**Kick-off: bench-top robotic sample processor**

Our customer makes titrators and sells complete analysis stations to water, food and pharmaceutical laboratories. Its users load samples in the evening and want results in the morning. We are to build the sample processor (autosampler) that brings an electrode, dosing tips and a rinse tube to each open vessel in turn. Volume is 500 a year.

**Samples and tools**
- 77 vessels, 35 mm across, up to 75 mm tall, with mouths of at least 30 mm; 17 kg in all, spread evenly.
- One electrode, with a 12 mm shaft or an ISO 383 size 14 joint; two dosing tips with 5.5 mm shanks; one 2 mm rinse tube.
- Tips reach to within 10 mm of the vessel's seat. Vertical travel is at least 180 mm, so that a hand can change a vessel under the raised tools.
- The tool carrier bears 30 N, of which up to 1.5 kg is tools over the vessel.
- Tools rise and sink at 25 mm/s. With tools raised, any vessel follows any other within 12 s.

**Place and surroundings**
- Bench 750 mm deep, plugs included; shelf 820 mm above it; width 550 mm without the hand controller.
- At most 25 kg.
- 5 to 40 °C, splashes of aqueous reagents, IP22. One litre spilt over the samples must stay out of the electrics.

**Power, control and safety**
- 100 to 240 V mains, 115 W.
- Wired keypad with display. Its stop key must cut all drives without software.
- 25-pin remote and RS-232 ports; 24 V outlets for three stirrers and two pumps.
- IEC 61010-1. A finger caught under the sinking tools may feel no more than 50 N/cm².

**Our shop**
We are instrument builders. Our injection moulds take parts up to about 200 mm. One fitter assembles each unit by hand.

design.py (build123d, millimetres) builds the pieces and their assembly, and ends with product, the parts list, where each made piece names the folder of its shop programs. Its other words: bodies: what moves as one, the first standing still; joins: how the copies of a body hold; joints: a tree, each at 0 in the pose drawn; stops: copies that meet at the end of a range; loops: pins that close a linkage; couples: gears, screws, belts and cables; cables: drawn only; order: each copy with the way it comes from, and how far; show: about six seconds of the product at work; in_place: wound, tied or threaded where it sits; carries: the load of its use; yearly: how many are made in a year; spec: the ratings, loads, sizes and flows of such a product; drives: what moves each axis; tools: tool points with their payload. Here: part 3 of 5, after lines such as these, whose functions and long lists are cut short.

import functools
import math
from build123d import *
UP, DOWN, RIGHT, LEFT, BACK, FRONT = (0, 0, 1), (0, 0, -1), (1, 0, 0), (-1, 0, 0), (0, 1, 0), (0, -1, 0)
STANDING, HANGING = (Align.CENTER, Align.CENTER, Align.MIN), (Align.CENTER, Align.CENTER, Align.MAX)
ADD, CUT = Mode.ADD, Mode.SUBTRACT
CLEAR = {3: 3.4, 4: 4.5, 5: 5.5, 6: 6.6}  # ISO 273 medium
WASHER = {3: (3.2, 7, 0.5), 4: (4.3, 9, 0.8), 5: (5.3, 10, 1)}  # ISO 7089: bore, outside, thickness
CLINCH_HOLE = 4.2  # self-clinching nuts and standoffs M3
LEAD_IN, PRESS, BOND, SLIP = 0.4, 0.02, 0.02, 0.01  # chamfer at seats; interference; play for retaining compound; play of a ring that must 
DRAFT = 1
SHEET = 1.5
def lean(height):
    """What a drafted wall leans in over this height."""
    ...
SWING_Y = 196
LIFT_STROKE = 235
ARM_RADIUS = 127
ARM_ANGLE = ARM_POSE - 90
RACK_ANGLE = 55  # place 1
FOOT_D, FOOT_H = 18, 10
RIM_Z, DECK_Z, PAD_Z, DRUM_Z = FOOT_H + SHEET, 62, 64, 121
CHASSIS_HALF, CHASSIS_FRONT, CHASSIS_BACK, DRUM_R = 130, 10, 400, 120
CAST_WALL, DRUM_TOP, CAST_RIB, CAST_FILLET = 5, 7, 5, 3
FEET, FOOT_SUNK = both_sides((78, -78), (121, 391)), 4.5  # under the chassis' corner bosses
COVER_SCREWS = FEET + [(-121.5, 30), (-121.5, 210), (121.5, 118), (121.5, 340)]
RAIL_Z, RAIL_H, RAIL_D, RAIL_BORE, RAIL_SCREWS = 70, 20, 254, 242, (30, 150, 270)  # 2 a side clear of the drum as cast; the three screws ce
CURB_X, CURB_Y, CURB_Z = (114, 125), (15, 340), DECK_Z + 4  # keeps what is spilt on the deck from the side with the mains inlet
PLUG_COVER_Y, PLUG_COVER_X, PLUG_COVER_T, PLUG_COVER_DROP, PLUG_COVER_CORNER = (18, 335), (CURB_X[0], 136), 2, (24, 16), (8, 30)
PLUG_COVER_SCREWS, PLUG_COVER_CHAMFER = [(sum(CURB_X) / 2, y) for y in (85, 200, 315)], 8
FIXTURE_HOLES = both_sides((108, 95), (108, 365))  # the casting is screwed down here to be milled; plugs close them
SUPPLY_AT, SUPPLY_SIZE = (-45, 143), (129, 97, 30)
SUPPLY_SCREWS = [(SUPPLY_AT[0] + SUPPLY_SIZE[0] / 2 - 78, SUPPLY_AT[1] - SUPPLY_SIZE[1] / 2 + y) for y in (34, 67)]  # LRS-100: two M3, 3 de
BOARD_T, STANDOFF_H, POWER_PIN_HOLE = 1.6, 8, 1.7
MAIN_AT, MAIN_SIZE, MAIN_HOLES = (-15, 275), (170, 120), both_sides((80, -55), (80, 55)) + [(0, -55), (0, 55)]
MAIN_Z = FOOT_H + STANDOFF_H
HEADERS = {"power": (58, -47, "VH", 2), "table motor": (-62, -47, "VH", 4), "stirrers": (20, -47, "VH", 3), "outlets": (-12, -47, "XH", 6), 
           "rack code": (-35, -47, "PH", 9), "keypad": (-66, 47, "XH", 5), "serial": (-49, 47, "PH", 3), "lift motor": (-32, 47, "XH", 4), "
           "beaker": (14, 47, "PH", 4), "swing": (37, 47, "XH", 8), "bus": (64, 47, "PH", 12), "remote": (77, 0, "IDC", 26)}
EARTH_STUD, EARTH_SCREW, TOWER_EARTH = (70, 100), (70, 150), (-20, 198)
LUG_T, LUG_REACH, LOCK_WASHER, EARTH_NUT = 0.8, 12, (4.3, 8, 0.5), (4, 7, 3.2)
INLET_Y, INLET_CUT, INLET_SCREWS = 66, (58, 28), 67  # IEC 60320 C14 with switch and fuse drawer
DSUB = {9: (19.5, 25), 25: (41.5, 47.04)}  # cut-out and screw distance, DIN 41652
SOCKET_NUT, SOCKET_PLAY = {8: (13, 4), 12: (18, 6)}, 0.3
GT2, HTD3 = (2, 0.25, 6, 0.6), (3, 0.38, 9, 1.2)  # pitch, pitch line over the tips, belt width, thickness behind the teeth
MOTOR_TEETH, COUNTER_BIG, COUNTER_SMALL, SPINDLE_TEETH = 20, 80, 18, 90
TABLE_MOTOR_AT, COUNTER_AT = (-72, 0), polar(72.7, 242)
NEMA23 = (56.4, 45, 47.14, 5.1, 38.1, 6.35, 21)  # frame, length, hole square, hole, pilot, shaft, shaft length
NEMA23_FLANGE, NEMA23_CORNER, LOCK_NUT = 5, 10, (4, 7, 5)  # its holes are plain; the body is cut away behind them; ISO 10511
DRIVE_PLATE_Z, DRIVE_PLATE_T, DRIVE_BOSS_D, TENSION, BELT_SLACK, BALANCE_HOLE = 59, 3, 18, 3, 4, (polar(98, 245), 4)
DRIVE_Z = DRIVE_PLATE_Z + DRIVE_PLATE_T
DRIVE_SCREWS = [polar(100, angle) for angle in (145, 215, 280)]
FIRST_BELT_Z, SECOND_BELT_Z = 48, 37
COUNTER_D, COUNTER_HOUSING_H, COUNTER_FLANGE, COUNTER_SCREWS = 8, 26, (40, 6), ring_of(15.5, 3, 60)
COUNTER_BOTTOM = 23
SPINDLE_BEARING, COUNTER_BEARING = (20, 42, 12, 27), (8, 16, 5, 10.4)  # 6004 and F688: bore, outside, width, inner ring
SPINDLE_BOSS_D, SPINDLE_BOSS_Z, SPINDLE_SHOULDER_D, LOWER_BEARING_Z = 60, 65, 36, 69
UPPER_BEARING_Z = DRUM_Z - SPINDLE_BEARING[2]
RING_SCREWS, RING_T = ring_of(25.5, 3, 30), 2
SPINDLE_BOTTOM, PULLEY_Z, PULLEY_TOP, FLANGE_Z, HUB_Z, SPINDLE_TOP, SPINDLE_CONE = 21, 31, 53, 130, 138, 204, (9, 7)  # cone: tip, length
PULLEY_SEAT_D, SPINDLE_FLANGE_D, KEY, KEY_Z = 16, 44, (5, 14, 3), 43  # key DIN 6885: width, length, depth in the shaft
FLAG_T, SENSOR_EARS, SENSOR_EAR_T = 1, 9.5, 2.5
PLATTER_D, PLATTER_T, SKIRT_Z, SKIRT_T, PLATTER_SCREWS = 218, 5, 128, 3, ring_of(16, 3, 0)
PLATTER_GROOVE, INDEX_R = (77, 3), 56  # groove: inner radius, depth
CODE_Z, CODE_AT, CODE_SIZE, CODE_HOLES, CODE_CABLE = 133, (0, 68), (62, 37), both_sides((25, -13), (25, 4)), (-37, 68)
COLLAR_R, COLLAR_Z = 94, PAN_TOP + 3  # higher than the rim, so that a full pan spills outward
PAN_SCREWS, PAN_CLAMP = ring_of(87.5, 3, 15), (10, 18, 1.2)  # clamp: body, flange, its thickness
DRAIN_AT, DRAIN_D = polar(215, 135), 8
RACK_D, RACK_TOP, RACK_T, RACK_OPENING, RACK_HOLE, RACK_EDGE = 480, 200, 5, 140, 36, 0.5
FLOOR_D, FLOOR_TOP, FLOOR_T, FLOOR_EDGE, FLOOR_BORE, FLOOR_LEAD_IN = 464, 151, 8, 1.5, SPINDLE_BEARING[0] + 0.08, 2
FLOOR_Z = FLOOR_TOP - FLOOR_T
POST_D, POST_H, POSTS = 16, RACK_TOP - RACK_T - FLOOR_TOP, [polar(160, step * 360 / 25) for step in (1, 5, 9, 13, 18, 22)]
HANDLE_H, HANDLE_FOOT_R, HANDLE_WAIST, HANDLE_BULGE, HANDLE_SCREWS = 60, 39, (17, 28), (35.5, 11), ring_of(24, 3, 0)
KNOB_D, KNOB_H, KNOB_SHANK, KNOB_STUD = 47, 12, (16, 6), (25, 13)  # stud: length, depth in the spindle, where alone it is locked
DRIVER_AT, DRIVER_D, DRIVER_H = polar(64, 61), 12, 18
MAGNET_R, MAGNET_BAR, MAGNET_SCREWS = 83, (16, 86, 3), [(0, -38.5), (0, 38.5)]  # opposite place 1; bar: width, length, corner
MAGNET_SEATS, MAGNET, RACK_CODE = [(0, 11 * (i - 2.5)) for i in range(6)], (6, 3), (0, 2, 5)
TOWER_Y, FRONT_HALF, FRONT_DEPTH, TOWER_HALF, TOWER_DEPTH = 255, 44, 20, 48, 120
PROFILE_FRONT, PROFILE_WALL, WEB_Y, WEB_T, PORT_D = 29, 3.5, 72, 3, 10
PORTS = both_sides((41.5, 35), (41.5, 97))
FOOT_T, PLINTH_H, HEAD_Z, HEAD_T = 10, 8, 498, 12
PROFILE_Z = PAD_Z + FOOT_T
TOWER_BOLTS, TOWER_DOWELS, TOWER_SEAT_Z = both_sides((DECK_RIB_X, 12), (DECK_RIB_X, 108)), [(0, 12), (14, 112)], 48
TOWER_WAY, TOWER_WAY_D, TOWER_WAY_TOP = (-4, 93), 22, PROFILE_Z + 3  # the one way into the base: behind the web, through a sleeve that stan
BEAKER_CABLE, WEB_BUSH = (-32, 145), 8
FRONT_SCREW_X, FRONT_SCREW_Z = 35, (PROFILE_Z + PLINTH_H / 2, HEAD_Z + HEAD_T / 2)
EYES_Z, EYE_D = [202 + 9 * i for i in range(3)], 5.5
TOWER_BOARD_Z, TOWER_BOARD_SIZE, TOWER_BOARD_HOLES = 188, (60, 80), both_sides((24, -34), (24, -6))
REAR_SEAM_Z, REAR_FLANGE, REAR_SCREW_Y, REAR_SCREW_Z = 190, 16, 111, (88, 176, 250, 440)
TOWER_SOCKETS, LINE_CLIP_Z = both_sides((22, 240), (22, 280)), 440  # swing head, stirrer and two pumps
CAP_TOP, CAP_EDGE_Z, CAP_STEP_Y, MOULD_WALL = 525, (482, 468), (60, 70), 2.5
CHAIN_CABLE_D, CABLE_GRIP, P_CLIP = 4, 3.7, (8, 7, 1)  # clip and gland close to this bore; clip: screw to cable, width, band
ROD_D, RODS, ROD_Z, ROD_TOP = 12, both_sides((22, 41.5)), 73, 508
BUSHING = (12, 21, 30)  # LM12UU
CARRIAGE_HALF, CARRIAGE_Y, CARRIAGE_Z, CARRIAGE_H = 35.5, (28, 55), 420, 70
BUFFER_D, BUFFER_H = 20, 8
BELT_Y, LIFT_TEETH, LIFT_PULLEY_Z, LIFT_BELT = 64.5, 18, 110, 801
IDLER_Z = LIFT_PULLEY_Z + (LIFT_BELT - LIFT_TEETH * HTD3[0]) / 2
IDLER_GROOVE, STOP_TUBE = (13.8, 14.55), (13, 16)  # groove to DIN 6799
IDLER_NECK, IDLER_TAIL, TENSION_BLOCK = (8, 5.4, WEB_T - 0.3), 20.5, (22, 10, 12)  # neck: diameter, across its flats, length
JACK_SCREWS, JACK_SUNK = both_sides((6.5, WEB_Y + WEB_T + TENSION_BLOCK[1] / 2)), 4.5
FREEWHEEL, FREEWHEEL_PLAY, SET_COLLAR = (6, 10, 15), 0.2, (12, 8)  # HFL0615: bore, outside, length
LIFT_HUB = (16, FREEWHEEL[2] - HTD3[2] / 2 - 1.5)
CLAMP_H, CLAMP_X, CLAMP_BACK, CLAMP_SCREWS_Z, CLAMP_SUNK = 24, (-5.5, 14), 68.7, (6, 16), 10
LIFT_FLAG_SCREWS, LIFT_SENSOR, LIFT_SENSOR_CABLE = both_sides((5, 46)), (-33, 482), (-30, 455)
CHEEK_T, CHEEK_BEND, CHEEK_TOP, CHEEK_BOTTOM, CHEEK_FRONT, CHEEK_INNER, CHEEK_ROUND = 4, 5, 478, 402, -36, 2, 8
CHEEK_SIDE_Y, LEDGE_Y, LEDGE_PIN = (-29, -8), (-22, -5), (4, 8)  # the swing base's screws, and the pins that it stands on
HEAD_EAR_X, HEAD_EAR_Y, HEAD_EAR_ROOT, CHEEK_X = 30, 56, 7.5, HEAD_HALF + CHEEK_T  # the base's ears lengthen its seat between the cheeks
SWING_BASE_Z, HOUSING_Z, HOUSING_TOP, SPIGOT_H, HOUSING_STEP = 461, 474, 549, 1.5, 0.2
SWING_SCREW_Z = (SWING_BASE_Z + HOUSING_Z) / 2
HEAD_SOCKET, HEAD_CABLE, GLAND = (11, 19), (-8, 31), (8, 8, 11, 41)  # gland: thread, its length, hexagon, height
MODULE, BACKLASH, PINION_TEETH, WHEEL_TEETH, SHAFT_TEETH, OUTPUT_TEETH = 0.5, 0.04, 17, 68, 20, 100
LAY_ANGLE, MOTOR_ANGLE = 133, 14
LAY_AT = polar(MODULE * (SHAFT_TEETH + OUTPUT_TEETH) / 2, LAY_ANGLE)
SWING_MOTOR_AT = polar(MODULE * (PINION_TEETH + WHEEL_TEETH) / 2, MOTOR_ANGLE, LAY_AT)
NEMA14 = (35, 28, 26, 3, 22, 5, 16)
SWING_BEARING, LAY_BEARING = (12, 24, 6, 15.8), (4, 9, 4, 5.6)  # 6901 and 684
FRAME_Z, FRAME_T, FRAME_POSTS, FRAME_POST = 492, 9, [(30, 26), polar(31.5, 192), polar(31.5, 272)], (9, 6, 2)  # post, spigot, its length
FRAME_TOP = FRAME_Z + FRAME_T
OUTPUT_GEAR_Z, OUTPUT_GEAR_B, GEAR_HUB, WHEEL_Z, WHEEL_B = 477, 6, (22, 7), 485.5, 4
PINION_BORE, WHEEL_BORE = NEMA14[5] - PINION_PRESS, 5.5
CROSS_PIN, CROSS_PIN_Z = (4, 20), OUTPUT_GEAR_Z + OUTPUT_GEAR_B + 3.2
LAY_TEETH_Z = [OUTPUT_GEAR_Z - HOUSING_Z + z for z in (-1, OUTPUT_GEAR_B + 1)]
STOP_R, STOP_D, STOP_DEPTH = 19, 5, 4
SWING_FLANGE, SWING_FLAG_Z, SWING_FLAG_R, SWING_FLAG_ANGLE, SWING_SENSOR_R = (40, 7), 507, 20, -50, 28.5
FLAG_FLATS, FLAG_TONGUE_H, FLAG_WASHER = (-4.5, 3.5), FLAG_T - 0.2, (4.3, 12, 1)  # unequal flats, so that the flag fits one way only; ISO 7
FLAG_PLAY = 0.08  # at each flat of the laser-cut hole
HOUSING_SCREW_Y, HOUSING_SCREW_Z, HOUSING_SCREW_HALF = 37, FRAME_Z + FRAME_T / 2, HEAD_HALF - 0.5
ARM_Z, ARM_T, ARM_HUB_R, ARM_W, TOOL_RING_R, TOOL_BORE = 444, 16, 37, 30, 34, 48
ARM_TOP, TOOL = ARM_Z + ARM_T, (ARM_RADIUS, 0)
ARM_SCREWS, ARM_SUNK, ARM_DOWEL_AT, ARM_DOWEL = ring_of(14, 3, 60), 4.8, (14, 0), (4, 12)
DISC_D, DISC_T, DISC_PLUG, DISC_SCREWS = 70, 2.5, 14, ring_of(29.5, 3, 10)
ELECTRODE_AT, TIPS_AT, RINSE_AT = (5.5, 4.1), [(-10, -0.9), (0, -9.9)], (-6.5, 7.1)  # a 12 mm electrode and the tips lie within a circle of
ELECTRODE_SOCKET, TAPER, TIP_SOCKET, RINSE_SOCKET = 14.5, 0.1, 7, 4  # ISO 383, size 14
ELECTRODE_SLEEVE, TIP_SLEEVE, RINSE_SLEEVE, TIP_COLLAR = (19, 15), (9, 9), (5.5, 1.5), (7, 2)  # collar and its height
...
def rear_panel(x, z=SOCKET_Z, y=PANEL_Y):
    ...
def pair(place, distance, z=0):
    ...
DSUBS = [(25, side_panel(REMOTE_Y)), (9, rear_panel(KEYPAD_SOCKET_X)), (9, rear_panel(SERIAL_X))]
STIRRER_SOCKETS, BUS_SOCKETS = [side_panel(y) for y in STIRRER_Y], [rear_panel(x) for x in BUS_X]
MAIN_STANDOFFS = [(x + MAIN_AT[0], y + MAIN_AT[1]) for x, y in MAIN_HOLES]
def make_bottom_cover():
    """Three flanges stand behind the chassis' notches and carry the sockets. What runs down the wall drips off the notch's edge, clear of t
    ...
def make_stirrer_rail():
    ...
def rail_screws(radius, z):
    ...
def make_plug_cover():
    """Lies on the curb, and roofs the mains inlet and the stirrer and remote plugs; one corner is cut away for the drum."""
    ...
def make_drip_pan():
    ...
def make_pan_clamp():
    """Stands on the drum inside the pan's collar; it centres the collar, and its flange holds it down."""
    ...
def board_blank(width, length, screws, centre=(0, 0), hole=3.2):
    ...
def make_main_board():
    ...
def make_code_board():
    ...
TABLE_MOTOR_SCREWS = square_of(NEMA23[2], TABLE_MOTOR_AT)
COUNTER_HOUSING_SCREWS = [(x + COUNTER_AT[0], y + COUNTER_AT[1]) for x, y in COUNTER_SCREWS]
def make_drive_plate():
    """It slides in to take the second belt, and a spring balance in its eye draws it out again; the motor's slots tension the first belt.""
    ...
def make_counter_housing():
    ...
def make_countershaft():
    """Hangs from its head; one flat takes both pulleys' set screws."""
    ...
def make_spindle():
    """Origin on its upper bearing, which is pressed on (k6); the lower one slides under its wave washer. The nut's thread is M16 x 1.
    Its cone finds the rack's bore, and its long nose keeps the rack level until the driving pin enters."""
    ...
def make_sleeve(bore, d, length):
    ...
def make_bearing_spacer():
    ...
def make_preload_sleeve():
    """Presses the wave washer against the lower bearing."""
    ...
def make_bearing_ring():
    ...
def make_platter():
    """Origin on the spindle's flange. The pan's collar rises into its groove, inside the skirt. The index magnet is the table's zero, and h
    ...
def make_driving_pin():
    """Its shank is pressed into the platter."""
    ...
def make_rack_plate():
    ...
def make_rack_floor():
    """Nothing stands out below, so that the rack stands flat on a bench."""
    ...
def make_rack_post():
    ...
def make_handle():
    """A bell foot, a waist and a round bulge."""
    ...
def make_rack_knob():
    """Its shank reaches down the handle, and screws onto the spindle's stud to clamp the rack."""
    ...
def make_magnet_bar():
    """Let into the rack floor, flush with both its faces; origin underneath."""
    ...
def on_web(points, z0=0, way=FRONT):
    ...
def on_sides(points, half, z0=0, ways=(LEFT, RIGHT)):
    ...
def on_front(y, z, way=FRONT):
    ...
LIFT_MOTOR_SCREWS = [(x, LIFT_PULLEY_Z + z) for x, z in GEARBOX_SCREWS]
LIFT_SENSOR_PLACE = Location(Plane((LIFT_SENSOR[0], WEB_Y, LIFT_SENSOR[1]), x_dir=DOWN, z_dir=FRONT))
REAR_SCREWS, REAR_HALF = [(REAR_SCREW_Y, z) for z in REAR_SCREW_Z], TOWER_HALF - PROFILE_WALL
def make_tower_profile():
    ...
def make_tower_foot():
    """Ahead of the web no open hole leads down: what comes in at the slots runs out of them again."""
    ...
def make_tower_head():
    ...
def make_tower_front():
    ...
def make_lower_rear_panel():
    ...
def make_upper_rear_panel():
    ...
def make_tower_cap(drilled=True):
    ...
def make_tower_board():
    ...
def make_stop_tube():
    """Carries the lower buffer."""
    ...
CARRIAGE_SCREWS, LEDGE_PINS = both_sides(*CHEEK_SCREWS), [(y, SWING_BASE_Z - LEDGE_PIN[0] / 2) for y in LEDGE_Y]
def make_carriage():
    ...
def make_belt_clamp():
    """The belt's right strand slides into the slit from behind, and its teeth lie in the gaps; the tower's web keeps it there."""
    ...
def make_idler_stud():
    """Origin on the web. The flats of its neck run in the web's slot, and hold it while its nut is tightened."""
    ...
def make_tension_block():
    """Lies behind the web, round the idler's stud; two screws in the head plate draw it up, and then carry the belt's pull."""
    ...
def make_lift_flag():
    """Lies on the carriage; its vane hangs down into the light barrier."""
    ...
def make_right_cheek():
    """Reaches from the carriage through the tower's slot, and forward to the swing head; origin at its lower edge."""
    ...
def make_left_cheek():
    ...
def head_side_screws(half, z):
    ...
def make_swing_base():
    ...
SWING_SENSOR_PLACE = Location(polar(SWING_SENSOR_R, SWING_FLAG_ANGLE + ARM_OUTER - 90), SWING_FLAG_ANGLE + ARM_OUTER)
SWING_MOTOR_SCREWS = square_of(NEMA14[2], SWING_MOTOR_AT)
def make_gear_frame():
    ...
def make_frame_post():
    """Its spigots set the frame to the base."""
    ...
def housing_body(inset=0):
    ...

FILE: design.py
def make_swing_housing(drilled=True):
    top = HOUSING_TOP - HOUSING_Z
    with BuildPart() as housing:
        add(housing_body())
        add(housing_body(MOULD_WALL), mode=CUT)
        holes(level([HEAD_SOCKET], top), socket_hole("Tool socket"), MOULD_WALL)
        holes(level([HEAD_CABLE], top), GLAND[0] + SOCKET_PLAY, MOULD_WALL)
        if drilled:
            countersunk(on_sides([(HOUSING_SCREW_Y, HOUSING_SCREW_Z)], HOUSING_SCREW_HALF, HOUSING_Z), 3, 4)
    return housing.part


def make_swing_shaft():
    """Origin under its lower bearing. It hangs from the upper one by the flag's sleeve; the wave washer on its flange takes up the play.
    A tongue clocks the flag, and a dowel the arm."""
    (flange, thickness), radius, shoulder = SWING_FLANGE, (SWING_BEARING[0] - SLIP) / 2, SWING_FLAG_Z - SWING_BASE_Z
    under, top = ARM_TOP - SWING_BASE_Z, shoulder + FLAG_TONGUE_H
    with BuildPart() as shaft:
        revolve(half_section((0, under - thickness), (flange / 2, under - thickness, 0.5), (flange / 2, under, 0.3), (radius, under), (radius, top, 0.3), (0, top)), Axis.Z)
        with Locations(Rotation(0, 0, SWING_FLAG_ANGLE)):
            for x in FLAG_FLATS:
                block(x, 2 * x, -2 * radius, 2 * radius, shoulder, top, CUT)
        rod(4, under - thickness, under, ARM_SCREWS, CUT)
        seat(level([ARM_DOWEL_AT], under - thickness, DOWN), ARM_DOWEL[0] - PRESS, thickness)
        tapped(level([(0, 0)], top), 4, 9)
        holes(facing(LEFT, [(-radius, 0, CROSS_PIN_Z - SWING_BASE_Z)]), CROSS_PIN[0], 2 * radius)
    return shaft.part


def make_output_gear():
    """Its nose ends just under the upper bearing, and takes an upward push."""
    bore, top = SWING_BEARING[0] + SLIP, FRAME_TOP - SWING_BEARING[2] - 0.2 - OUTPUT_GEAR_Z
    with BuildPart() as gear:
        extrude(involute(OUTPUT_TEETH), OUTPUT_GEAR_B)
        rod(GEAR_HUB[0], OUTPUT_GEAR_B, OUTPUT_GEAR_B + GEAR_HUB[1])
        rod(SWING_BEARING[3], 0, top)
        seat(level([(0, 0)], top) + level([(0, 0)], 0, DOWN), bore, top)
        seat(level([(STOP_R, 0)], 0, DOWN), STOP_D - PRESS, OUTPUT_GEAR_B)
        holes(facing(LEFT, [(-GEAR_HUB[0] / 2, 0, CROSS_PIN_Z - OUTPUT_GEAR_Z)]), CROSS_PIN[0], GEAR_HUB[0])
    return gear.part


def make_layshaft():
    """Origin on its lower bearing; the wheel is pressed on above the teeth."""
    journal, length, press, (low, high) = (LAY_BEARING[0] - SLIP) / 2, LAY_BEARING[2], WHEEL_BORE / 2 + 0.015, LAY_TEETH_Z
    wheel, top = WHEEL_Z - HOUSING_Z, FRAME_Z - HOUSING_Z - 0.2
    with BuildPart() as shaft:
        revolve(half_section((0, -length), (journal, -length, 0.3), (journal, 0), (2.7, 0), (2.7, low), (4, low), (4, wheel), (press, wheel), (press, top, 0.3), (journal, top),
                             (journal, top + length, 0.3), (0, top + length)), Axis.Z)
        extrude(involute(SHAFT_TEETH).moved(Location((0, 0, low))), high - low)
    return shaft.part


def spur(teeth, width, bore):
    with BuildPart() as gear:
        extrude(involute(teeth), width)
        rod(bore, 0, width, mode=CUT)
        cone_mouth(level([(0, 0)], width), bore, bore + 0.6)
    return gear.part


def make_lay_wheel():
    return spur(WHEEL_TEETH, WHEEL_B, WHEEL_BORE)


def make_motor_pinion():
    return spur(PINION_TEETH, WHEEL_B + 2, PINION_BORE)


def make_flag_sleeve():
    return make_sleeve(SWING_BEARING[0] + 0.1, 15, SWING_FLAG_Z - FRAME_TOP)


def make_swing_flag():
    with BuildSketch() as tongue:
        Circle(SWING_BEARING[0] / 2 + 0.1)
        add(oblong(FLAG_FLATS[0] - FLAG_PLAY, FLAG_FLATS[1] + FLAG_PLAY, -SWING_FLAG_R, SWING_FLAG_R), mode=Mode.INTERSECT)
    with BuildPart() as vane:
        with BuildSketch():
            Circle(8)
            add(oblong(0, SWING_FLAG_R, -2.5, 2.5, 1))
            add(tongue.sketch, mode=CUT)
        extrude(amount=FLAG_T)
    return vane.part


# ======== Arm

def waisted(hub_r, width, ring_r, start=0):
    """A hub and the tool ring, joined by a bar."""
    with BuildSketch() as plan:
        with Locations((start, 0)):
            Circle(hub_r)
        with Locations(TOOL):
            Circle(ring_r)
        add(oblong(start, ARM_RADIUS, -width / 2, width / 2))
        fillet(plan.vertices().filter_by(lambda v: abs(abs(v.Y) - width / 2) < 0.01 and v.X > start + 1), 10)
    return plan.sketch


def on_tool(points):
    return [(x + ARM_RADIUS, y) for x, y in points]


def make_arm():
    with BuildPart() as arm:
        extrude(waisted(ARM_HUB_R, ARM_W, TOOL_RING_R), ARM_T)
        seat(level([(0, 0)], ARM_T), SWING_FLANGE[0] + 0.05, SWING_FLANGE[1])
        seat(level([ARM_DOWEL_AT], ARM_T - SWING_FLANGE[1]), ARM_DOWEL[0] + 0.03, ARM_T)
        seat(level([TOOL], ARM_T), TOOL_BORE, ARM_T)
        rod(CLEAR[4], 0, ARM_T, ARM_SCREWS + [STAND_AT], CUT)
        rod(WASHER[4][1] + 1, 0, ARM_SUNK, ARM_SCREWS + [STAND_AT], CUT)
        rod(3, 0, ARM_T, on_tool(DISC_SCREWS), CUT)
    return arm.part

def make_tool_disc():
    """Origin on the arm's top; one taper socket for the electrode, two sockets for dosing tips, and one for the rinse tube."""
    with BuildPart() as disc:
        revolve(half_section((0, -DISC_PLUG), (TOOL_BORE / 2 - 0.15, -DISC_PLUG, 0.8), (TOOL_BORE / 2 - 0.15, 0), (DISC_D / 2, 0), (DISC_D / 2, DISC_T, 0.5), (0, DISC_T)), Axis.Z)
        with Locations((*ELECTRODE_AT, DISC_T)):
            Cone((ELECTRODE_SOCKET - TAPER * (DISC_T + DISC_PLUG)) / 2, ELECTRODE_SOCKET / 2, DISC_T + DISC_PLUG, align=HANGING, mode=CUT)
        rod(TIP_SOCKET, -DISC_PLUG, DISC_T, TIPS_AT, CUT)
        rod(RINSE_SOCKET, -DISC_PLUG, DISC_T, [RINSE_AT], CUT)
        countersunk(level(DISC_SCREWS, DISC_T), 3, DISC_T)
    return disc.part


def make_electrode_sleeve():
    """A slit cone: pushed home in its socket, it grips the electrode at any depth; a twist of its collar frees it."""
    (collar, height), bore, cone = ELECTRODE_SLEEVE, ELECTRODE_BORE / 2, lambda z: ((ELECTRODE_SOCKET + PRESS + TAPER * z) / 2, z)
    with BuildPart() as sleeve:
        revolve(half_section((bore, -COLLET_DEPTH), cone(-COLLET_DEPTH), cone(COLLET_DRAW), (collar / 2, COLLET_DRAW), (collar / 2, height), (bore, height)), Axis.Z)
        with Locations((0, 0, -COLLET_DEPTH)), PolarLocations(0, 2, angular_range=180):
            Box(collar, *COLLET_SLIT, align=STANDING, mode=CUT)
    return sleeve.part


def make_tip_sleeve():
    """Its collar rests on the disc, and the barbs of its four fingers snap under it; the tip then locks them.
    The tip slides in its bore: only the O-ring grips it, with 3 to 5 N."""
    (collar, height), (groove, width), bore, shank, barb = TIP_SLEEVE, TIP_GROOVE, TIP_BORE / 2, (TIP_SOCKET - SLEEVE_PLAY) / 2, TIP_SOCKET / 2 + SLEEVE_BARB[0]
    with BuildPart() as sleeve:
        revolve(half_section((bore, SLEEVE_END), (shank - 0.2, SLEEVE_END), (barb, -SLEEVE_NECK - 0.3), (barb, -SLEEVE_NECK), (shank, -SLEEVE_NECK), (shank, 0),
                             (collar / 2, 0), (collar / 2, height), (bore, height)), Axis.Z)
        rod(groove, TIP_RING_Z - width / 2, TIP_RING_Z + width / 2, mode=CUT)
        with Locations((0, 0, SLEEVE_END)), PolarLocations(0, 2, angular_range=180):
            Box(2 * TIP_SOCKET, *SLEEVE_SLIT, align=STANDING, mode=CUT)
    return sleeve.part


def make_stand_foot():
    length, width, height = STAND_FOOT
    with BuildPart() as foot:
        extrude(oblong(-length / 2, length / 2, -width / 2, width / 2, 2), height)
        seat(level([(0, 0)], height), STAND_D + 0.03, height - 3)
        rod(CLEAR[4], 0, height, mode=CUT)
    return foot.part


def make_stand_rod():
    length = STAND_TOP - ARM_TOP - 3
    with BuildPart() as stand:
        revolve(half_section((0, 0), (STAND_D / 2, 0, 0.4), (STAND_D / 2, length, 0.6), (0, length)), Axis.Z)
        tapped(level([(0, 0)], 0, DOWN), 4, 12)
    return stand.part


def make_upper_holder():
    """A ring over the tools that gathers their tubes and cables; a set screw in a brass insert holds it on the rod."""
    with BuildPart() as holder:
        extrude(waisted(HOLDER_W / 2, HOLDER_W, HOLDER_R, STAND_AT[0]), HOLDER_H)
        rod(2 * (HOLDER_R - HOLDER_WALL), 0, HOLDER_H, [TOOL], CUT)
        rod(STAND_D + 0.1, 0, HOLDER_H, [STAND_AT], CUT)
        holes(facing(BACK, [(STAND_AT[0], HOLDER_W / 2, HOLDER_H / 2)]), INSERT[1], HOLDER_W / 2)
        counterbored(facing(FRONT, [(CLIP_SCREW[0], -HOLDER_W / 2, CLIP_SCREW[1])]), 3, HOLDER_W, 2.5)
    return holder.part


def make_tube_clip():
    """An eye for a spare tube, under the holder."""
    with BuildPart() as clip:
        extrude(oblong(-CLIP_W / 2, CLIP_LENGTH + CLIP_W / 2, -CLIP_W / 2, CLIP_W / 2, 1.5), CLIP_T)
        rod(3, 0, CLIP_T, mode=CUT)
        rod(5, 0, CLIP_T, [(CLIP_LENGTH, 0)], CUT)
    return clip.part


# ======== Keypad

def keypad_plan(inset=0, z=0):
    """A narrow body and a wider head with a crowned rear edge."""
    body, head, back = PAD_W / 2 - inset, PAD_HEAD_W / 2 - inset, PAD_L - inset
    with BuildSketch(Plane.XY.offset(z)) as plan:
        with BuildLine():
            Polyline((-head, back), (-head, PAD_HEAD_Y + inset), (-body, PAD_HEAD_Y + inset), (-body, inset), (body, inset), (body, PAD_HEAD_Y + inset),
                     (head, PAD_HEAD_Y + inset), (head, back))
            ThreePointArc((head, back), (0, back + PAD_CROWN), (-head, back))
        make_face()
        fillet(plan.vertices(), max(3 - inset, 1.2))
    return plan.sketch


def keypad_floor(rise=0):
    """The bottom's plane, which lies level on the bench."""
    slope = math.radians(KEYPAD_SLOPE)
    return Plane((0, 0, (PAD_FOOT + rise - KEYPAD_AT[2]) / math.cos(slope)), x_dir=RIGHT, z_dir=(0, math.sin(slope), math.cos(slope)))


def upper_shell_body(inset=0):
    with BuildPart() as body:
        extrude(keypad_plan(inset, -PAD_SEAM), PAD_SEAM - (inset + OVERLAY_T if inset else 0), taper=DRAFT)
    return body.part


def lower_shell_body(inset=0):
    with BuildPart() as body:
        extrude(keypad_plan(inset, -PAD_SEAM), 25, dir=DOWN, taper=DRAFT)
        split(bisect_by=keypad_floor(inset), keep=Keep.TOP)
    return body.part


def keypad_windows():
    """In the top shell, for the switches, the lamps and the display."""
    with BuildSketch() as windows:
        with Locations(*KEYS):
            RectangleRounded(*KEY_WINDOW, 1.5)
        with Locations(*LAMPS):
            Circle(LAMP_HOLE / 2)
        with Locations((0, DISPLAY_Y)):
            RectangleRounded(*DISPLAY_WINDOW, 0.5)
    return windows.sketch


def keypad_cable_way():
    """A notch for the cable's relief, which widens toward the seam."""
    with BuildPart() as way:
        with BuildSketch(Plane.XZ.offset(8 - PAD_L - PAD_CROWN)):
            add(wrap([(0, PAD_CABLE_Z, PAD_RELIEF_D / 2), (0, -PAD_SEAM + 1, PAD_RELIEF_D / 2 + 0.5)]))
            add(oblong(-10, 10, -PAD_SEAM, 0), mode=CUT)
        extrude(amount=14, dir=BACK)
    return way.part


def tapered(points, d, z0, z1, mode=ADD):
    """A drafted boss or hole of diameter d at z0, which widens toward z1."""
    with Locations(*level(points, z0, UP if z1 > z0 else DOWN)):
        Cone(d / 2, d / 2 + lean(abs(z1 - z0)) * 0.6, abs(z1 - z0), align=STANDING, mode=mode)


def overlay_bed():
    """With a rebate for the display's pane."""
    with BuildPart() as bed:
        extrude(oblong(1 - PAD_W / 2, PAD_W / 2 - 1, 1, PAD_L - 0.5, 2), -OVERLAY_T)
        with BuildSketch(), Locations((0, DISPLAY_Y)):
            RectangleRounded(PANE[0] + 0.4, PANE[1] + 0.4, 1)
        extrude(amount=-OVERLAY_T - PANE_T)
    return bed.part


def keypad_step():
    """The head's wings and crown lie lower than the film's panel and the bezel's seat."""
    with BuildPart() as step:
        block(-PAD_HEAD_W, PAD_HEAD_W, PAD_HEAD_Y - 5, PAD_L + 2 * PAD_CROWN, -PAD_STEP, 0)
        side, (length, width) = PAD_W / 2 + 0.5, BEZEL
        with BuildSketch(Plane.XY.offset(-PAD_STEP)):
            add(oblong(-side, side, 0, PAD_L + 1, 2.5))
            with Locations((0, DISPLAY_Y)):
                RectangleRounded(length + 0.6, width + 0.6, 0.8)
        extrude(amount=PAD_STEP, taper=5, mode=CUT)
    return step.part


def make_keypad_top():
    ceiling = -PAD_WALL - OVERLAY_T
    with BuildPart() as shell:
        add(upper_shell_body())
        add(upper_shell_body(PAD_WALL), mode=CUT)
        add(overlay_bed(), mode=CUT)
        add(keypad_step(), mode=CUT)
        extrude(keypad_plan(PAD_WALL - PAD_LIP[0] - PAD_LIP_PLAY, -PAD_SEAM), PAD_LIP[1] + PAD_LIP_PLAY, mode=CUT)
        extrude(keypad_windows(), ceiling, mode=CUT)
        tapered(SHELL_SCREWS, SHELL_BOSS_D, -PAD_SEAM, ceiling + 0.5)
        holes(level(SHELL_SCREWS, -PAD_SEAM, DOWN), PAD_PILOT, PAD_SEAM - 2)
    return shell.part


def shell_screw_wells():
    """The screws' heads sit deep in the bottom."""
    with BuildPart() as wells:
        tapered(SHELL_SCREWS, 4.8, -PAD_SEAM - PAD_WALL, -30)
        rod(2.5, -PAD_SEAM - PAD_WALL, -PAD_SEAM, SHELL_SCREWS)
    return wells.part


def make_keypad_bottom():
    """Its lip pilots the top shell."""
    with BuildPart() as shell:
        add(lower_shell_body())
        add(lower_shell_body(PAD_WALL), mode=CUT)
        with BuildSketch(Plane.XY.offset(-PAD_SEAM)):
            add(keypad_plan(PAD_WALL - PAD_LIP[0]))
            add(keypad_plan(PAD_WALL), mode=CUT)
            add(oblong(-PAD_RELIEF_D, PAD_RELIEF_D, PAD_L, 2 * PAD_L), mode=CUT)
        extrude(amount=PAD_LIP[1])
        tapered(SHELL_SCREWS, 7.4, -PAD_SEAM, -30)
        tapered(KEY_BOARD_SCREWS, 4.6, KEY_BOARD_Z, -30)
        tapered(KEY_BOARD_POSTS, 2.5, KEY_BOARD_Z, -30)
        tapered(DISPLAY_SCREWS, 4.6, DISPLAY_Z, -30)
        split(bisect_by=keypad_floor(), keep=Keep.TOP)
        add(shell_screw_wells(), mode=CUT)
        holes(level(KEY_BOARD_SCREWS, KEY_BOARD_Z) + level(DISPLAY_SCREWS, DISPLAY_Z), PAD_PILOT, 5.6)
        add(keypad_cable_way(), mode=CUT)
    return shell.part


def embossing(inset=0, z=0):
    """The pillows of the keys and lamps."""
    with BuildPart() as pillows:
        with BuildSketch(Plane.XY.offset(z)):
            with Locations(*KEYS):
                RectangleRounded(KEY_SIZE[0] - 2 * inset, KEY_SIZE[1] - 2 * inset, KEY_CORNER - inset)
            with Locations(*LAMPS):
                Circle(LAMP_DOME / 2 - inset)
        extrude(amount=KEY_PROUD, taper=KEY_FLANK)
    return pillows.part


def overlay_plan():
    with BuildSketch() as plan:
        add(oblong(1.2 - PAD_W / 2, PAD_W / 2 - 1.2, 1.2, PAD_L - 0.7, 2))
        with Locations((0, DISPLAY_Y)):
            RectangleRounded(*DISPLAY_WINDOW, 1, mode=CUT)
    return plan.sketch


def overlay_hollows():
    return embossing(OVERLAY_T * math.tan(math.radians(KEY_FLANK / 2)))


def make_overlay():
    """One unbroken film seals the face, and the rim of the display's pane. A finger presses a pillow onto its switch; the lamps shine through."""
    with BuildPart() as overlay:
        extrude(overlay_plan(), OVERLAY_T)
        add(embossing(z=OVERLAY_T))
        add(overlay_hollows(), mode=CUT)
    return overlay.part


def make_pane():
    with BuildPart() as pane:
        with BuildSketch():
            RectangleRounded(*PANE, 1)
        extrude(amount=PANE_T)
    return pane.part


def make_bezel():
    with BuildPart() as bezel:
        with BuildSketch():
            RectangleRounded(*BEZEL, 0.5)
            RectangleRounded(*DISPLAY_WINDOW, 1, mode=CUT)
        extrude(amount=BEZEL_T)
    return bezel.part


def make_key_board():
    y0, y1 = KEY_BOARD_Y
    with BuildPart() as board:
        add(board_blank(KEY_BOARD_W, y1 - y0, KEY_BOARD_SCREWS, (0, (y0 + y1) / 2), 2.4))
        rod(SHELL_BOSS_D + 1, 0, BOARD_T, SHELL_SCREWS[:1], CUT)
    return board.part


# ======== Assembly

def at(z, point=(0, 0), turn=0):
    return Location((*point, z), (0, 0, turn))


def toward(way, point, x_way=RIGHT):
    return Location(Plane(point, x_dir=x_way, z_dir=way))


def each(part, places, frame=Location()):
    return [frame * place * part for place in places]


def raised(places, height):
    return [place * at(height) for place in places]


def behind_sheet(places):
    return [place * toward(DOWN, (0, 0, -SHEET)) for place in places]


def on_flat(place, height, shaft):
    """A set screw, 4 long, whose tip bears on the shaft's flat."""
    return place * toward(RIGHT, (shaft / 2 - 0.5 + 4, 0, height), UP)


TOWER, HEAD, RACK = at(0, (0, TOWER_Y)), at(0, (0, SWING_Y)), at(0, turn=RACK_ANGLE)
ARM = HEAD * at(0, turn=ARM_ANGLE)
KEYPAD = Location(KEYPAD_AT, (0, 0, KEYPAD_TURN)) * Rotation(KEYPAD_SLOPE, 0, 0)
TABLE_MOTOR = toward(DOWN, (*TABLE_MOTOR_AT, DRIVE_Z))
MOTOR_PULLEY, BIG_PULLEY, SMALL_PULLEY = at(FIRST_BELT_Z, TABLE_MOTOR_AT), at(FIRST_BELT_Z, COUNTER_AT), toward(DOWN, (*COUNTER_AT, SECOND_BELT_Z))
SMALL_HUB, BIG_HUB, LOW_HUB = (16, 10.5), (18, 10.5), (16, 12)
COUNTER_BEARINGS = [toward(DOWN, (*COUNTER_AT, DRIVE_Z + COUNTER_BEARING[2] - 1)), at(DRIVE_Z + COUNTER_HOUSING_H + 1 - COUNTER_BEARING[2], COUNTER_AT)]
SPINDLE_BEARINGS = [at(LOWER_BEARING_Z), at(UPPER_BEARING_Z)]
LIFT_MOTOR = TOWER * toward(FRONT, (0, WEB_Y + WEB_T, LIFT_PULLEY_Z))
LIFT_PULLEY, IDLER_STUD = TOWER * toward(FRONT, (0, BELT_Y, LIFT_PULLEY_Z), UP), TOWER * toward(FRONT, (0, WEB_Y, IDLER_Z), DOWN)
LIFT_COLLAR = LIFT_PULLEY * at(LIFT_HUB[1] + FREEWHEEL_PLAY)
PULLEY_HUBS = [(MOTOR_PULLEY, SMALL_HUB, NEMA23[5]), (BIG_PULLEY, BIG_HUB, COUNTER_D), (SMALL_PULLEY, LOW_HUB, COUNTER_D), (LIFT_COLLAR, SET_COLLAR, FREEWHEEL[0])]
SWING_MOTOR = HEAD * toward(DOWN, (*SWING_MOTOR_AT, FRAME_TOP))
SWING_BEARINGS = [at(SWING_BASE_Z), at(FRAME_TOP - SWING_BEARING[2])]
LAY_BEARINGS = [at(HOUSING_Z - LAY_BEARING[2], LAY_AT), at(FRAME_Z, LAY_AT)]
LAY_TURN = in_mesh(ARM_ANGLE, OUTPUT_TEETH, LAY_ANGLE, SHAFT_TEETH)
PINION_TURN = in_mesh(0, WHEEL_TEETH, MOTOR_ANGLE, PINION_TEETH)
SENSORS = [TOWER * LIFT_SENSOR_PLACE, HEAD * at(FRAME_TOP) * SWING_SENSOR_PLACE]
REAR_SOCKETS = [TOWER * rear_panel(x, z, TOWER_DEPTH) for x, z in TOWER_SOCKETS]
OUTLET_SOCKETS, HEAD_SOCKET_PLACE = STIRRER_SOCKETS + REAR_SOCKETS[1:], HEAD * at(HOUSING_TOP, HEAD_SOCKET)
TOWER_BOARD = TOWER * toward(FRONT, (0, STANDOFF_H + BOARD_T, TOWER_BOARD_Z))
CODE_SCREWS = [(x + CODE_AT[0], y + CODE_AT[1]) for x, y in CODE_HOLES]
LINKS = [Location((0, *a), (math.degrees(math.atan2(b[1] - a[1], b[0] - a[0])), 0, 0)) for a, b in zip(CHAIN_PINS, CHAIN_PINS[1:])]
CHAIN_END = Location((0, *CHAIN_PINS[-1]), (-90, 0, 0))
MAGNET_BAR_PLACE, BEHIND_BLOCK = RACK * at(FLOOR_Z, (-MAGNET_R, 0)), IDLER_STUD * at(-WEB_T - TENSION_BLOCK[1] - WASHER[5][2])
EMITTER = TOWER_BOARD * at(BOARD_T, (0, EYES_Z[0] - TOWER_BOARD_Z))
RAIL_SEAT_R, CAP_SEAT = DRUM_R - lean(RAIL_Z + RAIL_H / 2 - RIM_Z), MOULD_WALL + 0.15
CHAIN_CLIP, GLAND_PLACE = TOWER * toward(BACK, (0, TOWER_DEPTH + CAP_SEAT, FRONT_SCREW_Z[1])), HEAD * at(HOUSING_TOP, HEAD_CABLE)
KNOB_Z, DISC_TOP = FLOOR_TOP + HANDLE_H, ARM_TOP + DISC_T
DRIVE_SEATS, DRIVE_PLATE_SEATS = level(TABLE_MOTOR_SCREWS + COUNTER_HOUSING_SCREWS, DRIVE_PLATE_Z, DOWN), level(DRIVE_SCREWS, DRIVE_PLATE_Z, DOWN)
ARM_SEATS, HOLDER_SEAT = level(ARM_SCREWS + [STAND_AT], ARM_Z + ARM_SUNK, DOWN), ARM * toward(BACK, (STAND_AT[0], STAND_D / 2, HOLDER_Z + HOLDER_H / 2))
# The inlet's earth wire lies lowest on the stud, under a nut of its own; supply, chassis and tower follow under a second nut
EARTH_SEATS = [at(RIM_Z, EARTH_STUD), toward(DOWN, (*EARTH_SCREW, TOWER_SEAT_Z), FRONT), TOWER * toward(BACK, (TOWER_EARTH[0], WEB_Y + WEB_T, TOWER_EARTH[1]), DOWN)]
ON_LUG = raised(EARTH_SEATS, LOCK_WASHER[2] + LUG_T)
EARTH_LUGS = [*raised(EARTH_SEATS, LOCK_WASHER[2]), *[ON_LUG[0] * at(EARTH_NUT[2] + LUG_T * i, turn=turn) for i, turn in enumerate((150, 90, 40))]]


def on_main_board(name):
    x, y, series, _ = HEADERS[name]
    return at(MAIN_Z + BOARD_T, (MAIN_AT[0] + x, MAIN_AT[1] + y), 90 if series == "IDC" else 0) * make_header(name)


if __name__ == "__main__":
    assembly = Compound(children=[
        at(RIM_Z) * make_chassis(),  # Chassis-1
        *each(make_blanking_plug(), level(FIXTURE_HOLES, DECK_Z)),  # Blanking plug
        at(FOOT_H) * make_bottom_cover(),  # Bottom cover-1
        *each(make_pan_screw(4, 10), level(COVER_SCREWS[len(FEET):], FOOT_H, DOWN)),  # Cover screw
        *each(make_screwed_foot(), level(FEET, FOOT_H)),  # Rubber foot
        *each(make_pan_screw(4, 16), level(FEET, FOOT_SUNK, DOWN)),  # Rubber foot screw
        at(RAIL_Z) * make_stirrer_rail(),  # Stirrer rail-1
        *each(make_set_screw(4, 8), rail_screws(RAIL_SEAT_R + 8, RAIL_Z + RAIL_H / 2)),  # Rail screw
        at(CURB_Z) * make_plug_cover(),  # Plug cover-1
        *each(make_washer(3), level(PLUG_COVER_SCREWS, CURB_Z + PLUG_COVER_T)),  # Plug cover washer
        *each(make_pan_screw(3, 6), level(PLUG_COVER_SCREWS, CURB_Z + PLUG_COVER_T + WASHER[3][2])),  # Plug cover screw
        at(DRUM_Z) * make_drip_pan(),  # Drip pan-1
        at(DRUM_Z, DRAIN_AT) * make_drain_nipple(),  # Drain nipple-1
        *each(make_pan_clamp(), level(PAN_SCREWS, DRUM_Z)),  # Pan clamp
        *each(make_sunk_screw(4, 25), level(PAN_SCREWS, COLLAR_Z + PAN_CLAMP[2])),  # Pan screw
        at(RIM_Z, SUPPLY_AT) * make_supply(),  # Power supply-1
        *each(make_washer(3), level(SUPPLY_SCREWS, FOOT_H, DOWN)),  # Supply washer
        *each(make_pan_screw(3, 5), level(SUPPLY_SCREWS, FOOT_H - WASHER[3][2], DOWN)),  # Supply screw
        *each(make_tube(3, CLINCH_HOLE, STANDOFF_H), level(MAIN_STANDOFFS, FOOT_H)),  # Main standoff
        at(MAIN_Z, MAIN_AT) * make_main_board(),  # Main board-1
        *each(make_pan_screw(3, 6), level(MAIN_STANDOFFS, MAIN_Z + BOARD_T)),  # Main board screw
        on_main_board("power"),  # Power header-1
        on_main_board("table motor"),  # Table motor header-1
        on_main_board("stirrers"),  # Stirrers header-1
        on_main_board("outlets"),  # Outlets header-1
        on_main_board("rack code"),  # Rack code header-1
        on_main_board("keypad"),  # Keypad header-1
        on_main_board("serial"),  # Serial header-1
        on_main_board("lift motor"),  # Lift motor header-1
        on_main_board("lift home"),  # Lift home header-1
        on_main_board("beaker"),  # Beaker header-1
        on_main_board("swing"),  # Swing header-1
        on_main_board("bus"),  # Bus header-1
        on_main_board("remote"),  # Remote header-1
        side_panel(INLET_Y) * make_inlet(),  # Mains inlet-1
        *each(make_clinch_nut(), behind_sheet(pair(side_panel(INLET_Y), INLET_SCREWS))),  # Inlet nut
        *each(make_pan_screw(3, 6), pair(side_panel(INLET_Y), INLET_SCREWS, 2.5)),  # Inlet screw
        DSUBS[0][1] * at(-SHEET) * make_dsub(25),  # Remote socket-1
        DSUBS[1][1] * at(-SHEET) * make_dsub(9),  # Nine-pin socket-1
        DSUBS[2][1] * at(-SHEET) * make_dsub(9, male=True),  # Serial port-1
        *each(make_pan_screw(3, 6), [screw for pins, place in DSUBS for screw in pair(place, DSUB[pins][1])]),  # Socket screw
        *each(make_round_socket("Outlet socket"), OUTLET_SOCKETS),  # Outlet socket
        *each(make_socket_nut(8), raised(OUTLET_SOCKETS, -SHEET - SOCKET_NUT[8][1])),  # Outlet socket nut
        *each(make_round_socket("Bus socket"), BUS_SOCKETS),  # Bus socket
        REAR_SOCKETS[0] * make_round_socket("Swing socket"),  # Swing socket-1
        HEAD_SOCKET_PLACE * make_round_socket("Tool socket"),  # Tool socket-1
        *each(make_socket_nut(12), raised(raised(BUS_SOCKETS + REAR_SOCKETS[:1], -SHEET) + raised([HEAD_SOCKET_PLACE], -MOULD_WALL), -SOCKET_NUT[12][1])),  # Socket nut
        at(FOOT_H, EARTH_STUD) * make_pin(4, 15),  # Earth stud-1
        *each(make_tube(*LOCK_WASHER), [*EARTH_SEATS, EARTH_LUGS[-1] * at(LUG_T)]),  # Earth lock washer
        *each(make_cable_lug(), EARTH_LUGS),  # Earth lug
        *each(make_nut(*EARTH_NUT), [ON_LUG[0], EARTH_LUGS[-1] * at(LUG_T + LOCK_WASHER[2]), ON_LUG[2]]),  # Earth nut
        ON_LUG[1] * make_pan_screw(4, 8),  # Earth screw-1
        *each(make_pan_screw(4, 10), on_web([TOWER_EARTH]), TOWER),  # Tower earth screw
        *each(make_tube(3.2, 6, CODE_Z - DRUM_Z), level(CODE_SCREWS, DRUM_Z)),  # Code board spacer
        at(DRUM_Z, CODE_CABLE) * make_cable_bush(10, DRUM_TOP),  # Chassis cable bush-1
        TOWER * at(DECK_Z - CAST_WALL, TOWER_WAY) * make_tower_sleeve(),  # Tower cable bush-1
        at(CODE_Z, CODE_AT) * make_code_board(),  # Code board-1
        *each(make_pan_screw(3, 20), level(CODE_SCREWS, CODE_Z + BOARD_T)),  # Code board screw

        *each(make_outer_ring(SPINDLE_BEARING), SPINDLE_BEARINGS),  # Spindle bearing outer ring
        *each(make_inner_ring(SPINDLE_BEARING), SPINDLE_BEARINGS),  # Spindle bearing inner ring
        at(LOWER_BEARING_Z + SPINDLE_BEARING[2]) * make_bearing_spacer(),  # Bearing spacer-1
        at(DRUM_Z) * make_bearing_ring(),  # Bearing retainer-1
        *each(make_pan_screw(3, 8), level(RING_SCREWS, DRUM_Z + RING_T)),  # Retainer screw
        RACK * at(DRUM_Z) * make_spindle(),  # Spindle-1
        at(LOWER_BEARING_Z - 1) * make_tube(20.2, 26, 1),  # Spindle wave washer-1
        at(PULLEY_TOP) * make_preload_sleeve(),  # Preload sleeve-1
        RACK * toward(RIGHT, (PULLEY_SEAT_D / 2 - KEY[2], 0, KEY_Z), UP) * make_parallel_key(),  # Parallel key-1
        RACK * at(SECOND_BELT_Z) * make_spindle_pulley(),  # Spindle pulley-1
        at(PULLEY_Z - 8) * make_nut(PULLEY_SEAT_D, 24, 8),  # Spindle nut, thread lock-1
        at(DRIVE_PLATE_Z) * make_drive_plate(),  # Drive plate-1
        *each(make_washer(5), DRIVE_PLATE_SEATS),  # Drive plate washer
        *each(make_cap_screw(5, 12), raised(DRIVE_PLATE_SEATS, WASHER[5][2])),  # Drive plate screw, thread lock
        TABLE_MOTOR * make_table_motor(),  # Table motor-1
        TABLE_MOTOR * make_rotor(NEMA23),  # Table motor rotor-1

        *each(make_washer(4), DRIVE_SEATS),  # Drive washer
        *each(make_cap_screw(4, 16), level(TABLE_MOTOR_SCREWS, DRIVE_Z + NEMA23_FLANGE)),  # Table motor screw
        *each(make_lock_nut(), raised(DRIVE_SEATS[:4], WASHER[4][2])),  # Table motor lock nut
        *each(make_cap_screw(4, 10), raised(DRIVE_SEATS[4:], WASHER[4][2])),  # Drive screw, thread lock
        at(DRIVE_Z, COUNTER_AT) * make_counter_housing(),  # Countershaft housing-1
        *each(make_outer_ring(COUNTER_BEARING, 1), COUNTER_BEARINGS),  # Countershaft bearing outer ring
        *each(make_inner_ring(COUNTER_BEARING), COUNTER_BEARINGS),  # Countershaft bearing inner ring
        at(COUNTER_BOTTOM, COUNTER_AT) * make_countershaft(),  # Countershaft-1
        BIG_PULLEY * at(BIG_HUB[1]) * make_tube(8.1, 10, 2.5),  # Countershaft shim-1
        MOTOR_PULLEY * make_pulley(GT2, MOTOR_TEETH, NEMA23[5], SMALL_HUB),  # Motor pulley-1
        BIG_PULLEY * make_pulley(GT2, COUNTER_BIG, COUNTER_D, BIG_HUB),  # Large counter pulley-1
        SMALL_PULLEY * make_pulley(HTD3, COUNTER_SMALL, COUNTER_D, LOW_HUB),  # Small counter pulley-1
        *each(make_set_screw(3, 4), [on_flat(place, hub[1] - 3, shaft) for place, hub, shaft in PULLEY_HUBS]),  # Pulley set screw, thread lock
        at(FIRST_BELT_Z) * make_belt(GT2, (*TABLE_MOTOR_AT, MOTOR_TEETH), (*COUNTER_AT, COUNTER_BIG)),  # First table belt-1
        at(SECOND_BELT_Z) * make_belt(HTD3, (*COUNTER_AT, COUNTER_SMALL), (0, 0, SPINDLE_TEETH)),  # Second table belt-1
        *each(make_light_barrier(), SENSORS),  # Home sensor
        *each(make_pan_screw(3, 6), raised([ear for place in SENSORS for ear in sensor_ears(place)], SENSOR_EAR_T)),  # Sensor screw
        RACK * at(HUB_Z) * make_platter(),  # Platter-1
        RACK * at(HUB_Z, (-INDEX_R, 0)) * make_pin(*MAGNET),  # Index magnet-1
        *each(make_sunk_screw(4, 12), level(PLATTER_SCREWS, FLOOR_Z), RACK),  # Platter screw, thread lock
        RACK * at(FLOOR_Z, DRIVER_AT) * make_driving_pin(),  # Driving pin-1

        RACK * at(FLOOR_Z) * make_rack_floor(),  # Rack floor-1
        RACK * at(RACK_TOP - RACK_T) * make_rack_plate(),  # Rack plate-1
        *each(make_rack_post(), level(POSTS, FLOOR_TOP), RACK),  # Rack post
        *each(make_sunk_screw(4, 16), level(POSTS, RACK_TOP), RACK),  # Rack plate screw
        *each(make_sunk_screw(4, 16), level(POSTS + HANDLE_SCREWS, FLOOR_Z, DOWN), RACK),  # Rack floor screw
        RACK * at(FLOOR_TOP) * make_handle(),  # Rack handle-1
        at(KNOB_Z) * make_rack_knob(),  # Rack knob-1
        at(SPINDLE_TOP + KNOB_STUD[0] - KNOB_STUD[1]) * make_stud(6, KNOB_STUD[0]),  # Knob stud, thread lock-1
        MAGNET_BAR_PLACE * make_magnet_bar(),  # Magnet bar-1
        *each(make_sunk_screw(3, 6), level(MAGNET_SCREWS, FLOOR_T), MAGNET_BAR_PLACE),  # Magnet bar screw
        *each(make_pin(*MAGNET), level([MAGNET_SEATS[i] for i in RACK_CODE], 0), MAGNET_BAR_PLACE),  # Code magnet

        TOWER * at(PAD_Z) * make_tower_foot(),  # Tower foot-1
        *each(make_pin(5, 14), level(TOWER_DOWELS, PAD_Z - 7), TOWER),  # Tower dowel
        *each(make_cap_screw(6, 25), level(TOWER_BOLTS, TOWER_SEAT_Z, DOWN), TOWER),  # Tower bolt
        TOWER * at(PROFILE_Z) * make_tower_profile(),  # Tower profile-1
        *each(make_cap_screw(5, 20), level(PORTS, PAD_Z + 5.5, DOWN), TOWER),  # Foot screw
        *each(make_cable_bush(WEB_BUSH, WEB_T), on_web([LIFT_SENSOR_CABLE, BEAKER_CABLE]), TOWER),  # Sensor cable bush
        TOWER * at(HEAD_Z) * make_tower_head(),  # Tower head plate-1
        *each(make_cap_screw(5, 20), level(PORTS, HEAD_Z + HEAD_T - 5.5), TOWER),  # Head plate screw
        TOWER * at(PROFILE_Z) * make_tower_front(),  # Tower front cover-1
        *each(make_pan_screw(3, 8), on_front(0, FRONT_SCREW_Z[0]), TOWER),  # Front cover screw
        *each(make_blind_standoff(), facing(BACK, [(x, 0, TOWER_BOARD_Z + z) for x, z in TOWER_BOARD_HOLES]), TOWER),  # Tower standoff
        TOWER_BOARD * make_tower_board(),  # Tower board-1
        *each(make_pan_screw(3, 6), level(TOWER_BOARD_HOLES, 0, DOWN), TOWER_BOARD),  # Tower board screw
        EMITTER * make_lamp(5),  # Infrared emitter-1
        EMITTER * make_tube(5.8, 8, STANDOFF_H - SHEET),  # Emitter shroud-1
        *each(make_lamp(5), level([(0, z - TOWER_BOARD_Z) for z in EYES_Z[1:]], BOARD_T), TOWER_BOARD),  # Infrared receiver
        TOWER * at(PROFILE_Z + 0.5) * make_lower_rear_panel(),  # Lower rear panel-1
        TOWER * at(REAR_SEAM_Z) * make_upper_rear_panel(),  # Upper rear panel-1
        *each(make_clinch_nut(), behind_sheet(on_sides(REAR_SCREWS, REAR_HALF, ways=[LEFT])), TOWER),  # Rear panel nut
        *each(make_pan_screw(3, 8), on_sides(REAR_SCREWS, TOWER_HALF), TOWER),  # Rear panel screw
        REAR_SOCKETS[0] * make_round_plug(),  # Swing head plug-1
        TOWER * rear_panel(0, LINE_CLIP_Z, TOWER_DEPTH) * make_line_clip(),  # Line clip-1
        TOWER * at(CAP_EDGE_Z[1]) * make_tower_cap(),  # Tower cap-1
        *each(make_pan_screw(3, 10), on_front(-CAP_SEAT, FRONT_SCREW_Z[1]) + on_front(TOWER_DEPTH + CAP_SEAT, FRONT_SCREW_Z[1], BACK), TOWER),  # Tower cap screw
        CHAIN_CLIP * make_p_clip(),  # Cable clamp-1
        CHAIN_CLIP * at(2 * P_CLIP[2]) * make_pan_screw(3, 12),  # Cable clamp screw-1

        *each(make_guide_rod(), level(RODS, ROD_Z), TOWER),  # Guide rod
        *each(make_cap_screw(5, 16), level(RODS, PAD_Z + 5.5, DOWN), TOWER),  # Guide rod screw
        *each(make_stop_tube(), level(RODS, PROFILE_Z + PLINTH_H), TOWER),  # Stop tube
        *each(make_tube(ROD_D - 0.4, BUFFER_D, BUFFER_H), level(RODS, CARRIAGE_Z - LIFT_STROKE - BUFFER_H) + level(RODS, HEAD_Z - BUFFER_H), TOWER),  # Buffer
        TOWER * at(CARRIAGE_Z) * make_carriage(),  # Carriage-1
        *each(make_tube(ROD_D + 0.04, *BUSHING[1:]), level(RODS, CARRIAGE_Z) + level(RODS, CARRIAGE_Z + CARRIAGE_H - BUSHING[2]), TOWER),  # Ball bushing
        TOWER * at(CARRIAGE_Z) * make_belt_clamp(),  # Belt clamp-1
        *each(make_cap_screw(4, 25), facing(FRONT, [(0, CARRIAGE_Y[0] + CLAMP_SUNK, CARRIAGE_Z + z) for z in CLAMP_SCREWS_Z]), TOWER),  # Belt clamp screw, thread lock
        TOWER * at(CARRIAGE_Z + CARRIAGE_H) * make_lift_flag(),  # Lift flag-1
        *each(make_pan_screw(3, 6), level(LIFT_FLAG_SCREWS, CARRIAGE_Z + CARRIAGE_H + FLAG_T), TOWER),  # Lift flag screw, thread lock
        LIFT_MOTOR * make_gearmotor(),  # Lift gearmotor-1
        LIFT_MOTOR * at(0, turn=90) * make_gearmotor_shaft(),  # Lift gearmotor shaft-1
        *each(make_pan_screw(4, 10), on_web(LIFT_MOTOR_SCREWS), TOWER),  # Gearmotor screw, thread lock
        LIFT_PULLEY * make_pulley(HTD3, LIFT_TEETH, FREEWHEEL[1] - PRESS, LIFT_HUB, set_screw=False),  # Lift pulley-1
        LIFT_PULLEY * at(LIFT_HUB[1] - FREEWHEEL[2]) * make_tube(*FREEWHEEL),  # Lift freewheel-1
        LIFT_COLLAR * make_set_collar(),  # Lift collar-1
        IDLER_STUD * make_idler_stud(),  # Idler stud-1
        TOWER * at(IDLER_Z, (0, JACK_SCREWS[0][1])) * make_tension_block(),  # Tension block-1
        *each(make_cap_screw(4, 25), level(JACK_SCREWS, HEAD_Z + HEAD_T - JACK_SUNK), TOWER),  # Jack screw, thread lock
        BEHIND_BLOCK * make_washer(5),  # Idler washer-1
        BEHIND_BLOCK * at(-4.7) * make_nut(5, 8, 4.7),  # Idler nut, thread lock-1
        IDLER_STUD * at(WEB_Y - BELT_Y) * make_pulley(HTD3, LIFT_TEETH, 6),  # Idler pulley-1
        IDLER_STUD * at(IDLER_GROOVE[0] + 0.02) * make_e_clip(),  # Idler clip-1
        TOWER * toward(FRONT, (0, BELT_Y, 0)) * make_belt(HTD3, (0, LIFT_PULLEY_Z, LIFT_TEETH), (0, IDLER_Z, LIFT_TEETH)),  # Lift belt-1
        TOWER * at(CHEEK_BOTTOM) * make_right_cheek(),  # Right cheek-1
        TOWER * at(CHEEK_BOTTOM) * make_left_cheek(),  # Left cheek-1
        *each(make_pin(*LEDGE_PIN), on_sides(LEDGE_PINS, CHEEK_X - LEDGE_PIN[1]), TOWER),  # Ledge pin
        *each(make_cap_screw(4, 12), facing(FRONT, [(x, CARRIAGE_Y[0] - CHEEK_T, z) for x, z in CARRIAGE_SCREWS]), TOWER),  # Cheek screw, thread lock

        HEAD * at(SWING_BASE_Z) * make_swing_base(),  # Swing base-1
        *each(make_sunk_screw(4, 12), head_side_screws(CHEEK_X, SWING_SCREW_Z), HEAD),  # Swing base screw, thread lock
        *each(make_frame_post(), level(FRAME_POSTS, HOUSING_Z + SPIGOT_H), HEAD),  # Frame post
        HEAD * at(FRAME_Z) * make_gear_frame(),  # Gear frame-1
        *each(make_cap_screw(3, 35), level(FRAME_POSTS, FRAME_TOP), HEAD),  # Frame screw
        *each(make_outer_ring(SWING_BEARING), SWING_BEARINGS, HEAD),  # Swing bearing outer ring
        *each(make_inner_ring(SWING_BEARING), SWING_BEARINGS, HEAD),  # Swing bearing inner ring
        *each(make_outer_ring(LAY_BEARING), LAY_BEARINGS, HEAD),  # Layshaft bearing outer ring
        *each(make_inner_ring(LAY_BEARING), LAY_BEARINGS, HEAD),  # Layshaft bearing inner ring
        SWING_MOTOR * make_stepper(NEMA14),  # Swing motor-1
        SWING_MOTOR * make_rotor(NEMA14, 0),  # Swing motor rotor-1
        *each(make_cap_screw(3, 8), level(SWING_MOTOR_SCREWS, FRAME_Z + FRAME_T / 2, DOWN), HEAD),  # Swing motor screw, thread lock
        HEAD * at(WHEEL_Z - 0.5, SWING_MOTOR_AT, PINION_TURN) * make_motor_pinion(),  # Motor pinion-1
        HEAD * at(HOUSING_Z, LAY_AT, LAY_TURN) * make_layshaft(),  # Layshaft-1
        HEAD * at(WHEEL_Z, LAY_AT) * make_lay_wheel(),  # Layshaft wheel-1
        ARM * at(SWING_BASE_Z) * make_swing_shaft(),  # Swing shaft-1
        ARM * at(ARM_TOP - SWING_FLANGE[1] - ARM_DOWEL[1] / 2, ARM_DOWEL_AT) * make_pin(*ARM_DOWEL),  # Arm dowel-1
        ARM * at(OUTPUT_GEAR_Z) * make_output_gear(),  # Output gear-1
        ARM * at(OUTPUT_GEAR_Z + OUTPUT_GEAR_B - 10, (STOP_R, 0)) * make_pin(STOP_D, 10),  # Stop pin-1
        ARM * toward(RIGHT, (-CROSS_PIN[1] / 2, 0, CROSS_PIN_Z), UP) * make_tube(2.4, CROSS_PIN[0] + 2 * PRESS, CROSS_PIN[1]),  # Gear spring pin-1
        HEAD * at(ARM_TOP) * make_tube(12.2, 15.4, SWING_BASE_Z - ARM_TOP),  # Swing wave washer-1
        HEAD * at(FRAME_TOP) * make_flag_sleeve(),  # Flag sleeve-1
